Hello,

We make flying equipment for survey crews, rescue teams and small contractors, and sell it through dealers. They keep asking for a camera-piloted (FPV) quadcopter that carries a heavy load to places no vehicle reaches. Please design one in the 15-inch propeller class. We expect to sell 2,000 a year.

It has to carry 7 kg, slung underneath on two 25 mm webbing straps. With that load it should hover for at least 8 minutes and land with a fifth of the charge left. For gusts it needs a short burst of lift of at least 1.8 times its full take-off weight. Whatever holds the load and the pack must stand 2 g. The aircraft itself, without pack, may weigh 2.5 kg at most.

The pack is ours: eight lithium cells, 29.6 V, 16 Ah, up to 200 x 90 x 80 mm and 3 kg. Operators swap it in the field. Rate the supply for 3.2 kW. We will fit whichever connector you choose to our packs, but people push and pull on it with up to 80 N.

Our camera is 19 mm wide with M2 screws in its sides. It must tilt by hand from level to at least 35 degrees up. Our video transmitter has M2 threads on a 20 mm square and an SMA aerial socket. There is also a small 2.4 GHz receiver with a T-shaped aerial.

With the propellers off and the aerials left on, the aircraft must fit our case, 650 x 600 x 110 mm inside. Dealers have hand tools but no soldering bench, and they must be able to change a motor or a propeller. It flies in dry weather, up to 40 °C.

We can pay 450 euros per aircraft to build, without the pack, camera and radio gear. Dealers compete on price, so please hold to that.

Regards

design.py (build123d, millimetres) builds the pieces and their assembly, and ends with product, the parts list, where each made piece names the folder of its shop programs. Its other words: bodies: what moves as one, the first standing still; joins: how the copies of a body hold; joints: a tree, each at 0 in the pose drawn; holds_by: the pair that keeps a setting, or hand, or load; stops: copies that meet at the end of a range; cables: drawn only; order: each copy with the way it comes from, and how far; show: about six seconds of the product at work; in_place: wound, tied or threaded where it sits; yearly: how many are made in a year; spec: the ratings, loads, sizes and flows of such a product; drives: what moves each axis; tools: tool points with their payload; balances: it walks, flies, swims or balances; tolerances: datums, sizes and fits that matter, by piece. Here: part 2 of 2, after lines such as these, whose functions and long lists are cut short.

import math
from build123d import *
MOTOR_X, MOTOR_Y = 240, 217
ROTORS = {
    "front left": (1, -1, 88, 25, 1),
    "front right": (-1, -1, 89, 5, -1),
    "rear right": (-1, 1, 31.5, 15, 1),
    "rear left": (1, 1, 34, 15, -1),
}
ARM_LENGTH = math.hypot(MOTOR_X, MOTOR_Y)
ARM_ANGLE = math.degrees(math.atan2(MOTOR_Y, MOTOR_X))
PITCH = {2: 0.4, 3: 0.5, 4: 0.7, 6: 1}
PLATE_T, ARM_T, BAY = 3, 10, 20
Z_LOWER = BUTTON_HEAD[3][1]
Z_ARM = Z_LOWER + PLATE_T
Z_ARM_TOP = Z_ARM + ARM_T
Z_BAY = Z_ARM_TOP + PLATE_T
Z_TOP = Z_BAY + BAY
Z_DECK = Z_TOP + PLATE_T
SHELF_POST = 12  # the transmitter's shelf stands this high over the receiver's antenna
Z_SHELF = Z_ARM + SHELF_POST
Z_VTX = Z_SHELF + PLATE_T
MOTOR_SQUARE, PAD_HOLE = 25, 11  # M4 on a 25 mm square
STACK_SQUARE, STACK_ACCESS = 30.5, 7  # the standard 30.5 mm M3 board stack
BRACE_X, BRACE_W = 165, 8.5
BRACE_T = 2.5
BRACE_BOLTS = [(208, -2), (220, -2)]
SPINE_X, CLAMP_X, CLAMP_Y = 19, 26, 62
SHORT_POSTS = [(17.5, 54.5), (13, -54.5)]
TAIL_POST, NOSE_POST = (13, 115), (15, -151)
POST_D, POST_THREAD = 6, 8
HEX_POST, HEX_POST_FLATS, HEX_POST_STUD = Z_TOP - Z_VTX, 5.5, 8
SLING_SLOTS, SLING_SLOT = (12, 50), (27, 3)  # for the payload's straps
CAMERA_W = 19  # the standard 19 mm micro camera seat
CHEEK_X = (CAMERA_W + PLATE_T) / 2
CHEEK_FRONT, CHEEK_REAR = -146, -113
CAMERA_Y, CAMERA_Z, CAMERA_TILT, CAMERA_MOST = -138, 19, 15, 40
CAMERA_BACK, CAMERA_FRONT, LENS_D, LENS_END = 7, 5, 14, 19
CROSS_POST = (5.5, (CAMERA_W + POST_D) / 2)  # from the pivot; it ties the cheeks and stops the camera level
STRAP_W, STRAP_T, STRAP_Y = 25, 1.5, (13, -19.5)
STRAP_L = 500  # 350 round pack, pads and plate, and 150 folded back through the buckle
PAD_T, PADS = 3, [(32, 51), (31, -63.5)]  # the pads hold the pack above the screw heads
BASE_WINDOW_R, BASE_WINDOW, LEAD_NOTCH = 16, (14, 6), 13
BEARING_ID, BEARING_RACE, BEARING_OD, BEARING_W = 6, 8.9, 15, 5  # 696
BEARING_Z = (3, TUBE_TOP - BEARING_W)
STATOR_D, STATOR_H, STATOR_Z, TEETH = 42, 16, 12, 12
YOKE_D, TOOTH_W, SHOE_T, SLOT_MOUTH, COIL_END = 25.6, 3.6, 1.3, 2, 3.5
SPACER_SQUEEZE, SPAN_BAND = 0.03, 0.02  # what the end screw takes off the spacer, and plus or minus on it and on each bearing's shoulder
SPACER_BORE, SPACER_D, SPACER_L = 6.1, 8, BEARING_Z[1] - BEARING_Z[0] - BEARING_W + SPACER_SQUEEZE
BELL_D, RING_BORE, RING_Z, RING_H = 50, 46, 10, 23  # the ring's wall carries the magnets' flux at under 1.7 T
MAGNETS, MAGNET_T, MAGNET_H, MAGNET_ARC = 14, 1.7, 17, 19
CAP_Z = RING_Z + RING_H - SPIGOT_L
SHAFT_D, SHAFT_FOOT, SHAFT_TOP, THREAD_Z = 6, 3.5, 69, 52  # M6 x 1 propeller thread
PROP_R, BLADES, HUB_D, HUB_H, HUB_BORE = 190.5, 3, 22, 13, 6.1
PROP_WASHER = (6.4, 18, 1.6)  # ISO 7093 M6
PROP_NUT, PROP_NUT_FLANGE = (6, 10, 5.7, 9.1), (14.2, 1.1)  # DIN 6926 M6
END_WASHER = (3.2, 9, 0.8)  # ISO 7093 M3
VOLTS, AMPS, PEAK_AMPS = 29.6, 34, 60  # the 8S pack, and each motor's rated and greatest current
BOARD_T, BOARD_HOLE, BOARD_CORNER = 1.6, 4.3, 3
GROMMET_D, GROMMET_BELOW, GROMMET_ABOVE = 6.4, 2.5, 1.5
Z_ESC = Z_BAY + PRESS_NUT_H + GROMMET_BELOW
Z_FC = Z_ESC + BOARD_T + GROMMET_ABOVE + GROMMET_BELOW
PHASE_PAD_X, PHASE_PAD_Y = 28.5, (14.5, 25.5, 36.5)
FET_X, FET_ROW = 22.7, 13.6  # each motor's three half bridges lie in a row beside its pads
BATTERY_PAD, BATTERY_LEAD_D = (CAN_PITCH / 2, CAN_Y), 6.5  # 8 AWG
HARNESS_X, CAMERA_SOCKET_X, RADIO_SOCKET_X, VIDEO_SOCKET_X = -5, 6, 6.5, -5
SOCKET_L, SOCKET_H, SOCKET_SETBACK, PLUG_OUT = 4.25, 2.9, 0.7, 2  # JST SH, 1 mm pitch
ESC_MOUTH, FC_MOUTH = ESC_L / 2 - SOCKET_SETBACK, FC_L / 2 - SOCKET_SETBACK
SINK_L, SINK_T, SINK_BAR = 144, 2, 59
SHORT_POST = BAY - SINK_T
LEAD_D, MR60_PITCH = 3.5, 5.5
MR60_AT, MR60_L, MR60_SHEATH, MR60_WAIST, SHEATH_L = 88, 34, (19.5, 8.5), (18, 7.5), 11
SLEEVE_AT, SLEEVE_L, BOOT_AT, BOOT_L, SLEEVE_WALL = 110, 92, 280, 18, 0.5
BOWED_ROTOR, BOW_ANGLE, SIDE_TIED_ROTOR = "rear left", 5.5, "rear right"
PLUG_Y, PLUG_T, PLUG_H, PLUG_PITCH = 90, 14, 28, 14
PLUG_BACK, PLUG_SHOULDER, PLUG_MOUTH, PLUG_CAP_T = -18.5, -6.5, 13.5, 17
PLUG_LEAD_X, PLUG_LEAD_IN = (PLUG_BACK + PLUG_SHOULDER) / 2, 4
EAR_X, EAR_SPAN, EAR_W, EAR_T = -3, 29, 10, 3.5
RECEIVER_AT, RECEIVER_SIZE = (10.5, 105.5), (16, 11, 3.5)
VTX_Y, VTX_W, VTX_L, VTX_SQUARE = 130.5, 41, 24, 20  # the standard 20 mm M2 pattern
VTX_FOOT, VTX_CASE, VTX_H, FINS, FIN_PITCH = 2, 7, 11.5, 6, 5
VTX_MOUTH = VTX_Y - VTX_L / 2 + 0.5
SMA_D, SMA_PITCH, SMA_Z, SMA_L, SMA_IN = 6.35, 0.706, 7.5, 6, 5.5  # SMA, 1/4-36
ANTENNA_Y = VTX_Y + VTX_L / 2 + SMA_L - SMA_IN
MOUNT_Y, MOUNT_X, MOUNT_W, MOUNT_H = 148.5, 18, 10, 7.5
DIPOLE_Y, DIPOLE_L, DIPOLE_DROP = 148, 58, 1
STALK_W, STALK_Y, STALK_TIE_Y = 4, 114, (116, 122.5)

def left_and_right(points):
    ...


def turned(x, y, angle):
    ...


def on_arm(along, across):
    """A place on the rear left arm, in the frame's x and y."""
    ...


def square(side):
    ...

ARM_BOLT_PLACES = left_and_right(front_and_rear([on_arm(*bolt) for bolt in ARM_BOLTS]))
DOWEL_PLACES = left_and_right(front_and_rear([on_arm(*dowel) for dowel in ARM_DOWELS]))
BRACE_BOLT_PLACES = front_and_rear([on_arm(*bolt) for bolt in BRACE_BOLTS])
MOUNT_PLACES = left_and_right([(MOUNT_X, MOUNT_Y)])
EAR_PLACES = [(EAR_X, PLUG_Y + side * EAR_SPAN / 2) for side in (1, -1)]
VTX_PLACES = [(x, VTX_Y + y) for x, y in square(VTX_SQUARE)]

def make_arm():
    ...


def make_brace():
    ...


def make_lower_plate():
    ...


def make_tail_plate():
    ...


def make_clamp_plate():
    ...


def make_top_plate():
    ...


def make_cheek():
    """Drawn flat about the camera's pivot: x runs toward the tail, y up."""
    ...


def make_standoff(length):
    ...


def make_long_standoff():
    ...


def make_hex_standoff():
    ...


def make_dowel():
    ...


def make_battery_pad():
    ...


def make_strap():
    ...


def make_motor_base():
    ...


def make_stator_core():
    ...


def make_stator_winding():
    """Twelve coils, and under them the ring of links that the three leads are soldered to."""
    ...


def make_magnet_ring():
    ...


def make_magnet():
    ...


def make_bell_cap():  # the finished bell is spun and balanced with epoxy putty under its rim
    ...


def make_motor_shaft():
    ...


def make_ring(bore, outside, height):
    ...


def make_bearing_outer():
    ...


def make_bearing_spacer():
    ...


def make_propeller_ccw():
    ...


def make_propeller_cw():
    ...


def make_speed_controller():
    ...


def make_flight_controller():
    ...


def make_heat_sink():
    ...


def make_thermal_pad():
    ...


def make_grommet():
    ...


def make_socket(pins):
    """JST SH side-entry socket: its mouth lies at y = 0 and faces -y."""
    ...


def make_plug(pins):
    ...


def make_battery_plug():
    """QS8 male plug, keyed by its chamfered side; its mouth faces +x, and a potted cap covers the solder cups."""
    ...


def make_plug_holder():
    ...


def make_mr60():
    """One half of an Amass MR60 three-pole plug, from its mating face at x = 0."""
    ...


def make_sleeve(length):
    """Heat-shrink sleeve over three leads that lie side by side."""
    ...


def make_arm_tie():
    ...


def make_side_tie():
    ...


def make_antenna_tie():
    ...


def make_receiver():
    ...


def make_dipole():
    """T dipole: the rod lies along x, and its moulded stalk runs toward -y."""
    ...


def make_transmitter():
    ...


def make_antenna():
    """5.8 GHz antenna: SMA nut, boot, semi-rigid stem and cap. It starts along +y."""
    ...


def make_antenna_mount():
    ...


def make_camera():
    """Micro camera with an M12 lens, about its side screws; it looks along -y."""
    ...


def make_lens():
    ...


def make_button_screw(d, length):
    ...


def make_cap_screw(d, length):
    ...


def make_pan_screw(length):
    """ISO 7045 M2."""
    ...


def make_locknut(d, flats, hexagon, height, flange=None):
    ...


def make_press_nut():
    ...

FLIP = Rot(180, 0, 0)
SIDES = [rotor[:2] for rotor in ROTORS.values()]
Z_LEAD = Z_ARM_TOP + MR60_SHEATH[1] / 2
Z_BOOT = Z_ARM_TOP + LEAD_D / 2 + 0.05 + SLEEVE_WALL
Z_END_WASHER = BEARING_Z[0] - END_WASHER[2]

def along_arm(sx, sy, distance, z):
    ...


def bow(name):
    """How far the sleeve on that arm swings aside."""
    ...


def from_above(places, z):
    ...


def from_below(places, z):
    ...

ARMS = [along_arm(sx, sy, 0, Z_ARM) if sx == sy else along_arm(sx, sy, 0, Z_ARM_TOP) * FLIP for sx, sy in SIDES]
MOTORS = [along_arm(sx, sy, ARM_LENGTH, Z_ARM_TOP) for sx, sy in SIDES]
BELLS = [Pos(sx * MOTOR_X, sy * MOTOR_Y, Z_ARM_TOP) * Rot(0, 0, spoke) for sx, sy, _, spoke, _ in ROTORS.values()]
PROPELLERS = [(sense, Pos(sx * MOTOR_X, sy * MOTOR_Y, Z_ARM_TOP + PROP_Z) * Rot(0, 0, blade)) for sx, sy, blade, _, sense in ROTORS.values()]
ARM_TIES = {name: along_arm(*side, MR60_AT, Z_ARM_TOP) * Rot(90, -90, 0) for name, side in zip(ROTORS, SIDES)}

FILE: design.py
CAMERA = Pos(0, CAMERA_Y, CAMERA_Z) * Rot(-CAMERA_TILT, 0, 0)
CAMERA_PIVOTS = [CAMERA * Rot(0, turn, 0) * Pos(0, 0, CAMERA_W / 2 + PLATE_T) for turn in (90, -90)]
CROSS = Pos(0, CAMERA_Y + CROSS_POST[0], CAMERA_Z + CROSS_POST[1])
WIDE_SOCKETS = [Pos(HARNESS_X, -ESC_MOUTH, Z_ESC + BOARD_T), Pos(HARNESS_X, -FC_MOUTH, Z_FC + BOARD_T)]
NARROW_SOCKETS = [Pos(CAMERA_SOCKET_X, -FC_MOUTH, Z_FC + BOARD_T), Pos(RADIO_SOCKET_X, FC_MOUTH, Z_FC + BOARD_T) * Rot(0, 0, 180)]
VIDEO_SOCKETS = [Pos(VIDEO_SOCKET_X, FC_MOUTH, Z_FC + BOARD_T) * Rot(0, 0, 180), Pos(0, VTX_MOUTH, Z_VTX + VTX_CASE)]
TOP_SCREW_PLACES = left_and_right([*SHORT_POSTS, TAIL_POST, NOSE_POST])

if __name__ == "__main__":
    arm, brace, cheek, pad, strap = make_arm(), make_brace(), make_cheek(), make_battery_pad(), make_strap()
    short_post, long_post, shelf_post, hex_post = make_standoff(SHORT_POST), make_long_standoff(), make_standoff(SHELF_POST), make_hex_standoff()
    press_nut, dowel, thermal_pad = make_press_nut(), make_dowel(), make_thermal_pad()
    m3x8, m3x12, m3x14, m3x18 = (make_button_screw(3, length) for length in (8, 12, 14, 18))
    motor_screw, stack_screw, camera_screw, vtx_screw = make_button_screw(4, 16), make_cap_screw(3, 20), make_cap_screw(2, 6), make_pan_screw(6)
    base, core, winding = make_motor_base(), make_stator_core(), make_stator_winding()
    cap, ring, magnet, shaft = make_bell_cap(), make_magnet_ring(), make_magnet(), make_motor_shaft()
    outer_ring, inner_ring = make_bearing_outer(), make_ring(BEARING_ID, BEARING_RACE, BEARING_W)
    spacer, end_washer, prop_washer = make_bearing_spacer(), make_ring(*END_WASHER), make_ring(*PROP_WASHER)
    propeller_ccw, propeller_cw = make_propeller_ccw(), make_propeller_cw()
    prop_nut, stack_nut, grommet = make_locknut(*PROP_NUT, PROP_NUT_FLANGE), make_locknut(3, 5.5, 2.4, 4), make_grommet()
    mr60, sleeve, boot, arm_tie, antenna_tie = make_mr60(), make_sleeve(SLEEVE_L), make_sleeve(BOOT_L), make_arm_tie(), make_antenna_tie()
    wide_socket, video_socket, narrow_socket = (make_socket(pins) for pins in (8, 6, 4))
    wide_plug, video_plug, narrow_plug = (make_plug(pins) for pins in (8, 6, 4))
    assembly = Compound(children=[
        Pos(0, 0, Z_LOWER) * make_lower_plate(),  # Lower plate-1
        Pos(0, 0, Z_ARM_TOP) * make_clamp_plate(),  # Clamp plate-1
        Pos(0, 0, Z_TOP) * make_top_plate(),  # Top plate-1
        Pos(0, 0, Z_SHELF) * make_tail_plate(),  # Tail plate-1
        *[place * arm for place in ARMS],  # Arm
        *[Rot(0, 0, turn) * Pos(BRACE_X, 0, Z_ARM - BRACE_T) * brace for turn in (0, 180)],  # Brace
        *[Plane.YZ.offset(x - PLATE_T / 2) * Pos(CAMERA_Y, CAMERA_Z) * cheek for x in (CHEEK_X, -CHEEK_X)],  # Camera cheek
        *[place * short_post for place in from_above(left_and_right(SHORT_POSTS), Z_BAY + SINK_T)],  # Short standoff
        *[place * long_post for place in from_above(left_and_right([NOSE_POST]), Z_ARM)],  # Long standoff
        *[place * shelf_post for place in from_above(left_and_right([TAIL_POST]), Z_ARM)],  # Shelf standoff
        *[place * hex_post for place in from_above(left_and_right([TAIL_POST]), Z_VTX)],  # Tail standoff
        *[place * press_nut for place in from_above(ARM_BOLT_PLACES + square(STACK_SQUARE), Z_BAY)],  # Clamp press nut
        *[place * press_nut for place in from_below(left_and_right(BRACE_BOLT_PLACES), Z_ARM - BRACE_T)],  # Brace press nut
        *[place * press_nut for place in from_below(MOUNT_PLACES, Z_SHELF)],  # Tail press nut
        *[place * press_nut for place in from_below(EAR_PLACES, Z_LOWER)],  # Holder press nut
        *[place * dowel for place in from_above(DOWEL_PLACES, Z_LOWER)],  # Arm dowel
        *[place * m3x18 for place in from_below(ARM_BOLT_PLACES, Z_LOWER)],  # Arm bolt
        *[place * m3x14 for place in from_above(left_and_right(BRACE_BOLT_PLACES), Z_ARM_TOP)],  # Brace screw
        *[place * m3x8 for place in from_above(TOP_SCREW_PLACES, Z_DECK)],  # Top screw
        *[place * m3x12 for place in from_below(left_and_right(SHORT_POSTS), Z_ARM_TOP)],  # Clamp plate screw
        *[place * m3x8 for place in from_below(left_and_right([TAIL_POST, NOSE_POST]), Z_LOWER)],  # Lower plate screw
        *[Pos(side * x, y, Z_DECK) * Rot(0, 0, 90 - 90 * side) * pad for x, y in PADS for side in (1, -1)],  # Battery pad
        *[Pos(0, y, Z_TOP + PLATE_T / 2) * strap for y in STRAP_Y],  # Battery strap
        *[motor * base for motor in MOTORS],  # Motor base
        *[motor * Pos(0, 0, STATOR_Z) * core for motor in MOTORS],  # Stator core
        *[motor * Pos(0, 0, STATOR_Z) * winding for motor in MOTORS],  # Stator winding
        *[motor * Pos(0, 0, z) * outer_ring for motor in MOTORS for z in BEARING_Z],  # Bearing outer ring
        *[motor * Pos(0, 0, z) * inner_ring for motor in MOTORS for z in BEARING_Z],  # Bearing inner ring
        *[motor * place * motor_screw for motor in MOTORS for place in from_below(square(MOTOR_SQUARE), -ARM_T)],  # Motor screw
        *[bell * shaft for bell in BELLS],  # Motor shaft
        *[bell * cap for bell in BELLS],  # Bell cap
        *[bell * Pos(0, 0, RING_Z) * ring for bell in BELLS],  # Magnet ring
        *[bell * Pos(0, 0, CAP_Z - MAGNET_H) * Rot(0, 0, k * 360 / MAGNETS) * magnet for bell in BELLS for k in range(MAGNETS)],  # Magnet
        *[bell * Pos(0, 0, BEARING_Z[0] + BEARING_W) * spacer for bell in BELLS],  # Bearing spacer
        *[bell * Pos(0, 0, Z_END_WASHER) * end_washer for bell in BELLS],  # Shaft washer
        *[bell * Pos(0, 0, Z_END_WASHER) * FLIP * m3x8 for bell in BELLS],  # Shaft screw
        *[place * propeller_ccw for sense, place in PROPELLERS if sense > 0],  # Propeller CCW
        *[place * propeller_cw for sense, place in PROPELLERS if sense < 0],  # Propeller CW
        *[place * Pos(0, 0, HUB_H) * prop_washer for _, place in PROPELLERS],  # Propeller washer
        *[place * Pos(0, 0, HUB_H + PROP_WASHER[2]) * prop_nut for _, place in PROPELLERS],  # Propeller nut
        *[along_arm(*side, MR60_AT, Z_LEAD) * mr60 for side in SIDES],  # Motor plug
        *[along_arm(*side, MR60_AT, Z_LEAD) * Rot(0, 0, 180) * mr60 for side in SIDES],  # Motor socket
        *[place * arm_tie for name, place in ARM_TIES.items() if name != SIDE_TIED_ROTOR],  # Arm tie
        ARM_TIES[SIDE_TIED_ROTOR] * make_side_tie(),  # Side tie-1
        *[along_arm(*side, SLEEVE_AT, Z_LEAD) * Rot(0, 0, bow(name)) * sleeve for name, side in zip(ROTORS, SIDES)],  # Lead sleeve
        *[along_arm(*side, BOOT_AT, Z_BOOT) * boot for side in SIDES],  # Lead boot
        *[place * stack_screw for place in from_below(square(STACK_SQUARE), Z_ARM_TOP)],  # Stack screw
        *[place * grommet for z in (Z_ESC, Z_FC) for place in from_above(square(STACK_SQUARE), z)],  # Grommet
        *[place * stack_nut for place in from_above(square(STACK_SQUARE), Z_FC + BOARD_T + GROMMET_ABOVE)],  # Stack nut
        Pos(0, 0, Z_ESC) * make_speed_controller(),  # Speed controller-1
        Pos(0, 0, Z_FC) * make_flight_controller(),  # Flight controller-1
        *[place * wide_socket for place in WIDE_SOCKETS],  # Harness socket
        *[place * wide_plug for place in WIDE_SOCKETS],  # Harness plug
        *[place * narrow_socket for place in NARROW_SOCKETS],  # Signal socket
        *[place * narrow_plug for place in NARROW_SOCKETS],  # Signal plug
        *[place * video_socket for place in VIDEO_SOCKETS],  # Video socket
        *[place * video_plug for place in VIDEO_SOCKETS],  # Video plug
        Pos(0, 0, Z_BAY) * make_heat_sink(),  # Heat sink-1
        *[Pos(sx * FET_X, sy * PHASE_PAD_Y[1], Z_BAY + SINK_T) * thermal_pad for sx, sy in SIDES],  # Thermal pad
        Pos(0, PLUG_Y, Z_ARM) * make_battery_plug(),  # Battery plug-1
        Pos(0, PLUG_Y, Z_ARM) * make_plug_holder(),  # Plug holder-1
        *[place * m3x8 for place in from_above(EAR_PLACES, Z_ARM + EAR_T)],  # Holder screw
        Pos(*RECEIVER_AT, Z_ARM) * make_receiver(),  # Receiver-1
        Pos(0, DIPOLE_Y, Z_ARM) * make_dipole(),  # Receiver antenna-1
        *[Pos(0, y, Z_ARM) * Rot(90, 0, 0) * antenna_tie for y in STALK_TIE_Y],  # Antenna tie
        Pos(0, VTX_Y, Z_VTX) * make_transmitter(),  # Video transmitter-1
        *[place * vtx_screw for place in from_below(VTX_PLACES, Z_SHELF)],  # Transmitter screw
        Pos(0, ANTENNA_Y, Z_VTX + SMA_Z) * make_antenna(),  # Video antenna-1
        Pos(0, MOUNT_Y, Z_VTX) * make_antenna_mount(),  # Antenna mount-1
        *[place * m3x12 for place in from_above(MOUNT_PLACES, Z_VTX + MOUNT_H)],  # Mount screw
        CROSS * Rot(0, 90, 0) * Pos(0, 0, -CAMERA_W / 2) * make_standoff(CAMERA_W),  # Cross standoff-1
        *[CROSS * Rot(0, turn, 0) * Pos(0, 0, CAMERA_W / 2 + PLATE_T) * m3x8 for turn in (90, -90)],  # Cheek screw
        CAMERA * make_camera(),  # Camera-1
        CAMERA * make_lens(),  # Camera lens-1
        *[place * camera_screw for place in CAMERA_PIVOTS],  # Camera screw
    ])


# ---------------------------------------------------------------- wiring

X, Y, Z = (1, 0, 0), (0, 1, 0), (0, 0, 1)
BACK_X, BACK_Y, BACK_Z = (-1, 0, 0), (0, -1, 0), (0, 0, -1)


def cable(d, colour, *points):
    """Points are (place, direction) on the frame, or (body, place, direction)."""
    return {"d": d, "finish": f"{colour} rubber", "through": [["frame", *p][-3:] for p in points]}


def motor_leads(name):
    """Three leads from the speed controller's pads to the MR60 socket, and three from its plug to the winding."""
    sx, sy = ROTORS[name][:2]

    def at(along, across, z, swing=0, climb=0):
        (x, y), (dx, dy) = on_arm(along, across), turned(1, 0, ARM_ANGLE + swing)
        return (sx * x, sy * y, z), (sx * dx, sy * dy, climb)

    def in_sleeve(along, across):
        u, v = turned(along, across, bow(name))
        return at(SLEEVE_AT + u, v, Z_LEAD, bow(name))

    leads, z_pad = [], Z_ESC + BOARD_T + LEAD_D / 2
    for k, pad_y in zip((-1, 0, 1), PHASE_PAD_Y):
        across, hole = k * (LEAD_D + 0.1), MR60_L / 2 - 3
        u, v = turned(PHASE_PAD_X, pad_y, -ARM_ANGLE)
        leads.append(cable(LEAD_D, "black", at(u, v, z_pad), at(u + 4, v, z_pad),
                           at(MR60_AT - MR60_L / 2, k * MR60_PITCH, Z_LEAD), at(MR60_AT - hole, k * MR60_PITCH, Z_LEAD)))
        leads.append(cable(LEAD_D, "black", at(MR60_AT + hole, k * MR60_PITCH, Z_LEAD), in_sleeve(4, across), in_sleeve(SLEEVE_L, across),
                           at(BRACE_BOLTS[1][0], across + 1.8 * bow(name), Z_LEAD), at(BOOT_AT - 5, across, Z_BOOT), at(BOOT_AT + BOOT_L, across, Z_BOOT),
                           at(ARM_LENGTH - BASE_WINDOW_R + 1, across, Z_ARM_TOP + STATOR_Z - COIL_END - 2, climb=0.75)))
    return leads


def battery_leads():
    """From the pads to the plug's cap, each in an S of two arcs."""
    (x, y), leads = BATTERY_PAD, []
    for side, colour in ((1, "red"), (-1, "black")):
        pad = Vector(side * x, y, Z_ESC + BOARD_T + BATTERY_LEAD_D / 2)
        start, cap = pad + (0, 5, 0), Vector(PLUG_LEAD_X, PLUG_Y - PLUG_CAP_T / 2 + 1, Z_ARM + (PLUG_H + side * PLUG_PITCH) / 2)
        chord = (cap - start).normalized()
        points = [(pad, Y), (start, Y), ((start + cap) / 2, chord * 2 * chord.Y - Y), (cap, Y), (cap + (0, PLUG_LEAD_IN - 1, 0), Y)]
        leads.append(cable(BATTERY_LEAD_D, colour, *[(tuple(place), tuple(way)) for place, way in points]))
    return leads


def flat_lead(colours, *points):
    """Thin wires side by side in x."""
    return [cable(0.8, colour, *[(*body, (x + k - (len(colours) - 1) / 2, y, z), way) for *body, (x, y, z), way in points]) for k, colour in enumerate(colours)]


def signal_leads():
    low, high, at_vtx = (z + SOCKET_H / 2 + 0.2 for z in (Z_ESC + BOARD_T, Z_FC + BOARD_T, Z_VTX + VTX_CASE))
    esc_y, fc_y, (rx, ry) = ESC_MOUTH + PLUG_OUT, FC_MOUTH + PLUG_OUT, RECEIVER_AT
    harness = flat_lead(("red", "black", "yellow", "green", "white", "white", "white", "white"), ((HARNESS_X, -esc_y, low), BACK_Y),
                        ((HARNESS_X, -esc_y - (high - low) / 2, (low + high) / 2), Z), ((HARNESS_X, -esc_y, high), Y), ((HARNESS_X, -fc_y, high), Y))
    back_y, back_z = turned(CAMERA_BACK, 0, -CAMERA_TILT)
    camera = flat_lead(("red", "black", "yellow", "white"), ((CAMERA_SOCKET_X, -fc_y, high), BACK_Y), ((CAMERA_SOCKET_X, -CLAMP_Y, high - 2), BACK_Y),
                       ((0, CHEEK_REAR, Z_ARM + 5), BACK_Y), ("camera", (0, CAMERA_Y + back_y, CAMERA_Z + back_z), (0, -back_y, -back_z)))
    before, behind, over_hood = PLUG_Y - 12, PLUG_Y + 12, Z_TOP - 1.5
    video = flat_lead(("black",) * 6, ((VIDEO_SOCKET_X, fc_y, high), Y), *[((VIDEO_SOCKET_X, y, over_hood), Y) for y in (before, behind)], ((0, VTX_MOUTH - PLUG_OUT, at_vtx), Y))
    control = flat_lead(("black",) * 4, ((RADIO_SOCKET_X, fc_y, high), Y), ((RADIO_SOCKET_X + 2, before, over_hood), (0.2, 1, 0)), ((SPINE_X - 2, behind, over_hood), (0.4, 1, 0)),
                        ((SPINE_X + 2, ry + 2, Z_VTX + 5), BACK_Z), ((rx + 4, ry, Z_ARM + RECEIVER_SIZE[2]), BACK_Z))
    coax = cable(1.1, "grey", ((rx - RECEIVER_SIZE[0] / 2, ry + 4, Z_ARM + STALK_W / 2), (-1, 1, 0)), ((0, STALK_Y, Z_ARM + STALK_W / 2), Y))
    return [*harness, *camera, *video, *control, coax]


# ---------------------------------------------------------------- product

def copies(piece, count, first=1):
    return [f"{piece}-{n}" for n in range(first, first + count)]


def of_motor(n, piece, count=1):
    return copies(piece, count, (n - 1) * count + 1)


def propeller_of(n):
    return f"Propeller {'CCW' if n % 2 else 'CW'}-{(n + 1) // 2}"


def put(names, way=Z, travel=40):
    return {"put": [names] if isinstance(names, str) else names, "from": way, "travel": travel}


def thread(d, start, end, male=False, pitch=None):
    return {"male": male, "d": d, "pitch": pitch or PITCH[d], "from": start, "to": end}


def bought(name, material, finish, grams, **more):
    return {"bought": name, "material": material, "finish": finish, "grams": grams, **more}


def laminate(folder, material="phenolic laminate"):
    return {"folder": folder, "material": material, "finish": "#48484b plastic"}


def black_steel(name):
    return {"bought": name, "finish": "blackened steel"}


def rotor_parts(n):
    single = ("Motor shaft", "Bell cap", "Magnet ring", "Bearing spacer", "Shaft washer", "Shaft screw", "Propeller washer", "Propeller nut")
    return [*(f"{piece}-{n}" for piece in single), *of_motor(n, "Magnet", MAGNETS), *of_motor(n, "Bearing inner ring", 2), propeller_of(n)]


def motor_joins(n):
    return [[f"Stator core-{n}", f"Motor base-{n}", "glue"], [f"Motor shaft-{n}", f"Bell cap-{n}", "press"],
            *[[f"Bell cap-{n}", f"Magnet ring-{n}", join] for join in ("press", "glue")],
            *[[ring, f"Motor base-{n}", join] for ring in of_motor(n, "Bearing outer ring", 2) for join in ("press", "glue")],
            *[[magnet, f"Magnet ring-{n}", "glue"] for magnet in of_motor(n, "Magnet", MAGNETS)],
            *[[TIE_OF_ARM[n], f"{piece}-{n}", "tie"] for piece in ("Arm", "Motor plug", "Motor socket")]]


def locked_threads():
    """Each screw with the piece whose thread it goes into."""
    short, long, shelf, tail = copies("Short standoff", 4), copies("Long standoff", 2), copies("Shelf standoff", 2), copies("Tail standoff", 2)
    takers = {"Arm bolt": copies("Clamp press nut", 12), "Stack screw": copies("Clamp press nut", 4, 13), "Brace screw": copies("Brace press nut", 8),
              "Mount screw": copies("Tail press nut", 2), "Holder screw": copies("Holder press nut", 2), "Clamp plate screw": short, "Tail standoff": shelf,
              "Lower plate screw": [shelf[0], *long, shelf[1]], "Top screw": [*short[:2], tail[0], *long, tail[1], *short[2:]],
              "Motor screw": sorted(copies("Motor base", 4) * 4), "Shaft screw": copies("Motor shaft", 4), "Cheek screw": ["Cross standoff-1"] * 2,
              "Camera screw": ["Camera-1"] * 2, "Transmitter screw": ["Video transmitter-1"] * 4}
    return [pair for screw, pieces in takers.items() for pair in zip(copies(screw, len(pieces)), pieces)]


def motor_steps(n):
    outer, inner = of_motor(n, "Bearing outer ring", 2), of_motor(n, "Bearing inner ring", 2)
    bell = [{"put": [f"Bell cap-{n}"]}, put(f"Motor shaft-{n}", BACK_Z), put(f"Magnet ring-{n}", BACK_Z), put(of_motor(n, "Magnet", MAGNETS), BACK_Z)]
    motor = [{"put": [f"Motor base-{n}"]}, put([outer[1], inner[1]]), put([f"Stator core-{n}", f"Stator winding-{n}"]), {"group": f"bell {n}", "steps": bell}, put(f"@bell {n}"),
             put(f"Bearing spacer-{n}", BACK_Z), put([outer[0], inner[0]], BACK_Z), *[put(f"Shaft {piece}-{n}", BACK_Z, 15) for piece in ("washer", "screw")]]
    return [{"group": f"motor {n}", "steps": motor}, put(f"@motor {n}"), put(of_motor(n, "Motor screw", 4), BACK_Z, 25),
            {"put": [f"Lead boot-{n}", f"Lead sleeve-{n}"], "in_place": "threaded"}, put([f"Motor plug-{n}", f"Motor socket-{n}"]),
            {"put": [TIE_OF_ARM[n]], "in_place": "tied"}]


def board_steps(board, grommets, sockets):
    steps = [{"put": [f"{board}-1"]}, *[put([f"{kind} socket-{n}", f"{kind} plug-{n}"], Z, 10) for kind, n in sockets], put(grommets, BACK_Z, 10)]
    return [{"group": board, "steps": steps}, put(f"@{board}")]


NUMBERS = range(1, len(ROTORS) + 1)
TIE_OF_ARM = {1: "Arm tie-1", 2: "Arm tie-2", 3: "Side tie-1", 4: "Arm tie-3"}
TIE = "cable tie 2.5 x 160, nylon, 80 N"
BEARING = f"ball bearing 696-2Z, {BEARING_ID} x {BEARING_OD} x {BEARING_W}, shielded and greased"
STATOR = f"wound stator 4216, 12 teeth, 380 KV, 8S, 50 mOhm, class H wire, {AMPS} A rated, {PEAK_AMPS} A peak"
CAMERA_UNIT = "analogue FPV camera 19 mm, 1500 TVL, 2.1 mm lens, brass M2 inserts, 5 V 0.6 W"
MR60 = "Amass MR60 three-pole connector pair, 60 A peak"

product = {
    "name": "15-inch heavy-payload FPV quadcopter",
    "yearly": 2000,
    "pieces": {
        "Lower plate": laminate("lower_plate"),
        "Clamp plate": laminate("clamp_plate"),
        "Top plate": laminate("top_plate"),
        "Tail plate": laminate("tail_plate"),
        "Arm": laminate("arm", "carbon fibre laminate"),  # cut along the weave; phenolic would bend eight times as far
        "Brace": laminate("brace"),
        "Camera cheek": laminate("camera_cheek"),
        "Long standoff": {"folder": "long_standoff", "material": "aluminium 6061-T6", "finish": "black anodised"},
        "Battery pad": {"folder": "battery_pad", "material": "rubber EPDM", "finish": "#2e2e30 rubber"},
        "Antenna mount": {"folder": "antenna_mount", "material": "TPU", "finish": "black plastic"},
        "Plug holder": {"folder": "plug_holder", "material": "PA6-GF30 V0", "finish": "black plastic"},
        "Heat sink": {"folder": "heat_sink", "material": "aluminium 6063-T6", "finish": "black anodised"},
        "Thermal pad": {"folder": "thermal_pad", "material": "silicone", "finish": "grey rubber"},  # ceramic-filled, 6 W/m K

        "Bearing spacer": {"folder": "bearing_spacer", "material": "aluminium 6061-T6", "finish": "aluminium"},
        "Motor base": {"folder": "motor_base", "material": "aluminium 6061-T6", "finish": "black anodised"},
        "Bell cap": {"folder": "bell_cap", "material": "aluminium 7075-T6", "finish": "black anodised"},
        "Magnet ring": {"folder": "magnet_ring", "material": "mild steel S235", "finish": "black paint"},
        "Motor shaft": {"folder": "motor_shaft", "material": "stainless steel 420", "finish": "stainless steel",
                        "threads": [thread(6, (0, 0, SHAFT_TOP), (0, 0, THREAD_Z), male=True)]},
        "Propeller CCW": {"folder": "propeller_ccw", "material": "PA6-GF30", "finish": "#3e3e41 plastic"},
        "Propeller CW": {"folder": "propeller_cw", "material": "PA6-GF30", "finish": "#3e3e41 plastic"},
        "Speed controller": {"folder": "speed_controller", "material": "FR4", "finish": "black plastic"},
        "Flight controller": {"folder": "flight_controller", "material": "FR4", "finish": "black plastic"},
        "Stator core": bought(STATOR, "silicon steel", "#1e2a22 paint", 74),
        "Stator winding": bought(STATOR, "copper", "#5a1c16 paint", 46),
        "Magnet": bought(f"arc magnet N52H, {MAGNET_H} x 7.3 x {MAGNET_T}", "neodymium", "nickel", 1.6),
        "Bearing outer ring": bought(BEARING, "steel", "steel", 2.7),
        "Bearing inner ring": bought(BEARING, "steel", "steel", 1.2),
        "Shaft washer": bought("large or penny washer ISO7093 M3, 9 x 0.8, zinc steel", "steel", "zinc steel", 0.35),
        "Propeller washer": bought("large or penny washer ISO7093 M6, 18 x 1.6, blackened steel", "steel", "blackened steel", 2.8),
        "Propeller nut": bought("flanged nylon-insert locknut DIN 6926 M6", "steel", "blackened steel", 3.9, threads=[thread(6, (0, 0, 0), (0, 0, PROP_NUT[3]))]),
        "Shaft screw": black_steel("ISO7380 M3x8"),
        "Motor screw": black_steel("ISO7380 M4x16"),
        "Arm dowel": {"bought": "ISO2338 3x16"},
        "Arm bolt": black_steel("ISO7380 M3x18"),
        "Brace screw": black_steel("ISO7380 M3x14"),
        "Top screw": black_steel("ISO7380 M3x8"),
        "Clamp plate screw": black_steel("ISO7380 M3x12"),
        "Holder screw": black_steel("ISO7380 M3x8"),
        "Lower plate screw": black_steel("ISO7380 M3x8"),
        "Cheek screw": black_steel("ISO7380 M3x8"),
        "Mount screw": black_steel("ISO7380 M3x12"),
        "Stack screw": black_steel("ISO4762 M3x20"),
        "Camera screw": black_steel("ISO4762 M2x6"),
        "Transmitter screw": black_steel("ISO7045 M2x6"),
        "Stack nut": {"bought": "ISO10511 M3"},
        "Clamp press nut": {"bought": "CLINCH M3"},
        "Brace press nut": {"bought": "CLINCH M3"},
        "Tail press nut": {"bought": "CLINCH M3"},
        "Holder press nut": {"bought": "CLINCH M3"},
        "Short standoff": bought("aluminium round spacer M3 x 18, threaded, outside 6", "aluminium", "black anodised", 1.1, threads=[thread(3, (0, 0, 0), (0, 0, SHORT_POST))]),
        "Shelf standoff": bought("aluminium round spacer M3 x 12, threaded, outside 6", "aluminium", "black anodised", 0.7, threads=[thread(3, (0, 0, 0), (0, 0, SHELF_POST))]),
        "Tail standoff": bought("male-female hexagon standoff M3 x 18 + 8, 5.5 across flats, steel", "steel", "blackened steel", 3.7,
                                threads=[thread(3, (0, 0, 0), (0, 0, -HEX_POST_STUD), male=True), thread(3, (0, 0, HEX_POST), (0, 0, HEX_POST - POST_THREAD))]),
        "Cross standoff": bought("aluminium round spacer M3 x 19, threaded, outside 6", "aluminium", "black anodised", 1.1, threads=[thread(3, (0, 0, 0), (0, 0, CAMERA_W))]),
        "Grommet": bought("anti-vibration grommet M3 for a 1.6 mm board", "silicone", "yellow rubber", 0.13),
        "Battery strap": bought(f"hook-and-loop battery strap {STRAP_W} x {STRAP_L} with buckle", "fabric", "#1c1c1d fabric", 12),
        "Motor plug": bought(MR60, "nylon and brass", "#505053 plastic", 4.5),
        "Motor socket": bought(MR60, "nylon and brass", "#505053 plastic", 4.5),
        "Lead sleeve": bought(f"heat-shrink sleeve 12 mm, {SLEEVE_L} long", "polyolefin", "#333335 plastic", 1.5, flexible=True),
        "Lead boot": bought(f"heat-shrink sleeve 12 mm, {BOOT_L} long", "polyolefin", "black rubber", 0.4, flexible=True),
        "Arm tie": bought(TIE, "pa66", "black plastic", 0.3, flexible=True),
        "Side tie": bought(TIE, "pa66", "black plastic", 0.3, flexible=True),
        "Antenna tie": bought(TIE, "pa66", "black plastic", 0.3, flexible=True),
        "Harness socket": bought("JST SH connector pair, 8 pins", "nylon", "white plastic", 0.15),
        "Harness plug": bought("JST SH connector pair, 8 pins", "nylon", "white plastic", 0.1),
        "Signal socket": bought("JST SH connector pair, 4 pins", "nylon", "white plastic", 0.1),
        "Signal plug": bought("JST SH connector pair, 4 pins", "nylon", "white plastic", 0.05),
        "Video socket": bought("JST SH connector pair, 6 pins", "nylon", "white plastic", 0.12),
        "Video plug": bought("JST SH connector pair, 6 pins", "nylon", "white plastic", 0.08),
        "Battery plug": bought("QS8 anti-spark male battery plug with potted right-angle cap, 110 A, 300 A peak", "nylon and brass", "black plastic", 24),
        "Receiver": bought("2.4 GHz control receiver, sleeved, 5 V 0.3 W", "FR4", "black plastic", 1.5),
        "Receiver antenna": bought("2.4 GHz T dipole antenna on a stiff stalk", "copper and nylon", "black plastic", 1.5),
        "Video transmitter": bought("5.8 GHz video transmitter with heat sink, 6 W radiated, 7 to 36 V 20 W, SMA", "aluminium and FR4", "black anodised", 27,
                                    threads=[*[thread(2, (x, y, 0), (x, y, 4.5)) for x, y in square(VTX_SQUARE)],
                                             thread(SMA_D, (0, VTX_L / 2 + SMA_L, SMA_Z), (0, VTX_L / 2, SMA_Z), male=True, pitch=SMA_PITCH)]),
        "Video antenna": bought("5.8 GHz circularly polarised antenna, SMA, 180 long", "copper and polycarbonate", "#2c2c30 plastic", 14,
                                threads=[thread(SMA_D, (0, 0, 0), (0, SMA_IN, 0), pitch=SMA_PITCH)]),
        "Camera": bought(CAMERA_UNIT, "ABS", "black plastic", 8, threads=[thread(2, (side * CAMERA_W / 2, 0, 0), (side * (CAMERA_W / 2 - 4), 0, 0)) for side in (1, -1)]),
        "Camera lens": bought(CAMERA_UNIT, "glass", "clear", 0.2),
    },
    "bodies": {
        "frame": ["Lower plate-1"],
        **{f"{name} rotor": rotor_parts(n) for n, name in zip(NUMBERS, ROTORS)},
        "camera": ["Camera-1", "Camera lens-1", *copies("Camera screw", 2)],
    },
    "joins": [
        *[join for n in NUMBERS for join in motor_joins(n)],
        *[[nut, "Clamp plate-1", "press"] for nut in copies("Clamp press nut", 16)],
        *[[nut, f"Brace-{1 + k // 4}", "press"] for k, nut in enumerate(copies("Brace press nut", 8))],
        *[[nut, "Tail plate-1", "press"] for nut in copies("Tail press nut", 2)],
        *[[nut, "Lower plate-1", "press"] for nut in copies("Holder press nut", 2)],
        *[[dowel, "Clamp plate-1", "press"] for dowel in copies("Arm dowel", 8)],
        *[[pad, "Heat sink-1", "glue"] for pad in copies("Thermal pad", 4)],  # self-adhesive
        *[[pad, "Top plate-1", "glue"] for pad in copies("Battery pad", 4)],  # self-adhesive
        *[[strap, "Top plate-1", "tie"] for strap in copies("Battery strap", 2)],  # closed on themselves by hook and loop
        ["Harness socket-1", "Speed controller-1", "solder"],
        *[[socket, "Flight controller-1", "solder"] for socket in ["Harness socket-2", "Video socket-1", *copies("Signal socket", 2)]],
        ["Video socket-2", "Video transmitter-1", "solder"],  # on its board as sold
        *[[tie, piece, "tie"] for tie in copies("Antenna tie", 2) for piece in ("Receiver antenna-1", "Lower plate-1")],
        ["Receiver-1", "Lower plate-1", "glue"],  # double-sided acrylic tape
        ["Camera lens-1", "Camera-1", "glue"],  # sealed in its barrel as sold
        *[[*pair, "glue"] for pair in locked_threads()],  # medium thread locker, which a hand key undoes
    ],
    "joints": [
        *[{"name": name, "type": "hinge", "on": "frame", "moves": f"{name} rotor", "at": (sx * MOTOR_X, sy * MOTOR_Y, Z_ARM_TOP + STATOR_Z), "axis": (0, 0, sense)}
          for name, (sx, sy, _, _, sense) in ROTORS.items()],
        {"name": "camera tilt", "type": "hinge", "on": "frame", "moves": "camera", "at": (0, CAMERA_Y, CAMERA_Z), "axis": BACK_X,
         "range": [-CAMERA_TILT, CAMERA_MOST - CAMERA_TILT], "holds_by": ["Camera-1", "Camera cheek-1"]},
    ],
    "stops": [{"joint": "camera tilt", "at": -CAMERA_TILT, "between": ["Camera-1", "Cross standoff-1"]}],
    # Direct drive: 380 rpm/V gives 0.025 N m/A, so 0.85 N m at 34 A, 1.5 N m at 60 A, and 11250 rpm unloaded at 29.6 V.
    "drives": [{"joint": name, "by": [f"Stator core-{n}", f"Magnet ring-{n}"], "rated": 0.85, "peak": 1.5, "speed": 67500, "brake": False} for n, name in zip(NUMBERS, ROTORS)],
    "tools": [{"on": "Lower plate-1", "at": (0, 0, Z_LOWER), "payload_kg": 7}],
    "balances": True,
    # The clamped spacer matches the span of the base's shoulders within the bearings' axial play, so the end screw doesn't load the balls
    "tolerances": {
        "Motor base": {"features": [{"at": (BEARING_OD / 2 - 0.5, 0, z), "place": SPAN_BAND} for z in (BEARING_Z[0] + BEARING_W, BEARING_Z[1])]},
        "Bearing spacer": {"features": [{"at": (SPACER_D / 2 - 0.5, 0, SPACER_L), "place": SPAN_BAND}]},
    },
    # Rails
    #   29.6 V (33.6 V full): the operator's 8S 16 Ah pack on the top plate, by the QS8 plug and two 8 AWG leads to the speed controller.
    #     It gives 80 A hovering loaded, 100 A at the rated torque and 240 A for seconds. Six polymer capacitors take 27 A of ripple, and a suppressor diode the spikes.
    #   12 V 0.2 A, and from it 3.3 V 0.1 A: made on the speed controller for its gate drivers and microcontrollers.
    #   29.6 V 0.8 A: by a 2 A fuse and the eight-wire harness to the flight controller, which makes 12 V 2 A, 5 V 1 A and 3.3 V 0.3 A.
    # Loads and inputs
    #   Each motor: one bridge of twelve transistors, two to a switch, three 14 AWG leads, an MR60 pair. No encoder or brake: the bridge senses and brakes by the windings.
    #     The four bridges lose 18 W in a loaded hover, which the pads lead into the heat sink; that runs about 45 K over the air.
    #   Camera 5 V and video, receiver 5 V and serial line: a keyed four-wire lead each. Transmitter 12 V and video: a six-wire lead, which fits no other socket.
    #   Gyroscope, accelerometer and battery divider sit on the flight controller.
    # Stop: the radio's disarm switch or a lost signal shuts all four bridges; pulling the battery's plug then isolates the aircraft.
    # The bridges have no fuse, which could blow in flight. Each has its own shunt, and its microcontroller's comparator ends every pulse at 60 A.
    "cables": [*[lead for name in ROTORS for lead in motor_leads(name)], *battery_leads(), *signal_leads()],
    "order": [
        {"put": ["Clamp plate-1"]},
        put(copies("Clamp press nut", 16), Z, 10),
        put(copies("Arm dowel", 8), BACK_Z, 20),
        put(copies("Stack screw", 4), BACK_Z, 25),
        put("Heat sink-1"),
        put(copies("Short standoff", 4)),
        put(copies("Clamp plate screw", 4), BACK_Z, 15),
        # The clamp plate now lies on its four standoffs, and arms, lower plate and bolts go on from above
        *[put(arm, BACK_Z) for arm in copies("Arm", 4)],
        {"group": "floor", "steps": [{"put": ["Lower plate-1"]}, put(copies("Holder press nut", 2), BACK_Z, 10)]},
        put("@floor", BACK_Z),
        put(copies("Arm bolt", 12), BACK_Z, 25),
        *[step for n in (1, 2) for step in ({"group": f"brace {n}", "steps": [{"put": [f"Brace-{n}"]}, put(of_motor(n, "Brace press nut", 4), BACK_Z, 10)]},
                                            put(f"@brace {n}", BACK_Z, 20), put(of_motor(n, "Brace screw", 4), Z, 25))],
        *[step for n in NUMBERS for step in motor_steps(n)],
        put(copies("Long standoff", 2) + copies("Shelf standoff", 2)),
        put(copies("Lower plate screw", 4), BACK_Z, 15),
        put(copies("Thermal pad", 4)),
        *board_steps("Speed controller", copies("Grommet", 4), [("Harness", 1)]),
        *board_steps("Flight controller", copies("Grommet", 4, 5), [("Harness", 2), ("Signal", 1), ("Signal", 2), ("Video", 1)]),
        put(copies("Stack nut", 4), Z, 15),
        put("Battery plug-1"),
        put("Plug holder-1"),
        put(copies("Holder screw", 2)),
        put(["Receiver-1", "Receiver antenna-1"]),
        {"put": copies("Antenna tie", 2), "in_place": "tied"},
        {"group": "tail", "steps": [{"put": ["Tail plate-1"]}, put(copies("Tail press nut", 2), BACK_Z, 10), put("Video transmitter-1"),
                                    put(copies("Transmitter screw", 4), BACK_Z, 15), put(["Video socket-2", "Video plug-2"], Z, 10),
                                    put("Video antenna-1", Y, 20), put("Antenna mount-1", Z, 20), put(copies("Mount screw", 2), Z, 20)]},
        put("@tail"),
        put(copies("Tail standoff", 2)),
        {"group": "nose", "steps": [{"put": ["Camera cheek-1"]}, put("Cross standoff-1", BACK_X), put(["Camera-1", "Camera lens-1"], BACK_X), put("Camera cheek-2", BACK_X),
                                    put(["Cheek screw-1", "Camera screw-1"], X, 15), put(["Cheek screw-2", "Camera screw-2"], BACK_X, 15)]},
        put("@nose"),
        {"group": "deck", "steps": [{"put": ["Top plate-1"]}, put(copies("Battery pad", 4), Z, 10), {"put": copies("Battery strap", 2), "in_place": "threaded"}]},
        put("@deck"),
        put(copies("Top screw", 8), Z, 15),
        *[put(propeller_of(n)) for n in NUMBERS],
        put(copies("Propeller washer", 4), Z, 20),
        put(copies("Propeller nut", 4), Z, 20),
    ],
    "show": [
        {"move": {"camera tilt": -CAMERA_TILT}, "seconds": 0.5},
        {"move": {"camera tilt": CAMERA_MOST - CAMERA_TILT}, "seconds": 1},
        {"move": dict.fromkeys(ROTORS, 360), "seconds": 1.5},
        {"move": dict.fromkeys(ROTORS, 2520), "seconds": 3, "steady": True},
    ],
    "spec": {"grams": 2370, "volts": VOLTS, "watts": 3200,
             "loads": [{"on": "Motor base-1", "newtons": 62, "way": Z}, {"on": "Lower plate-1", "newtons": 80, "way": BACK_Z, "at": (0, SLING_SLOTS[1], Z_LOWER)},
                       {"on": "Top plate-1", "newtons": 60, "way": BACK_Z, "at": (0, 0, Z_DECK)},
                       *[{"on": "Battery plug-1", "newtons": 80, "way": way} for way in (X, BACK_X)]]},  # peak thrust; one sling and the pack at 2 g; plugging by hand
}
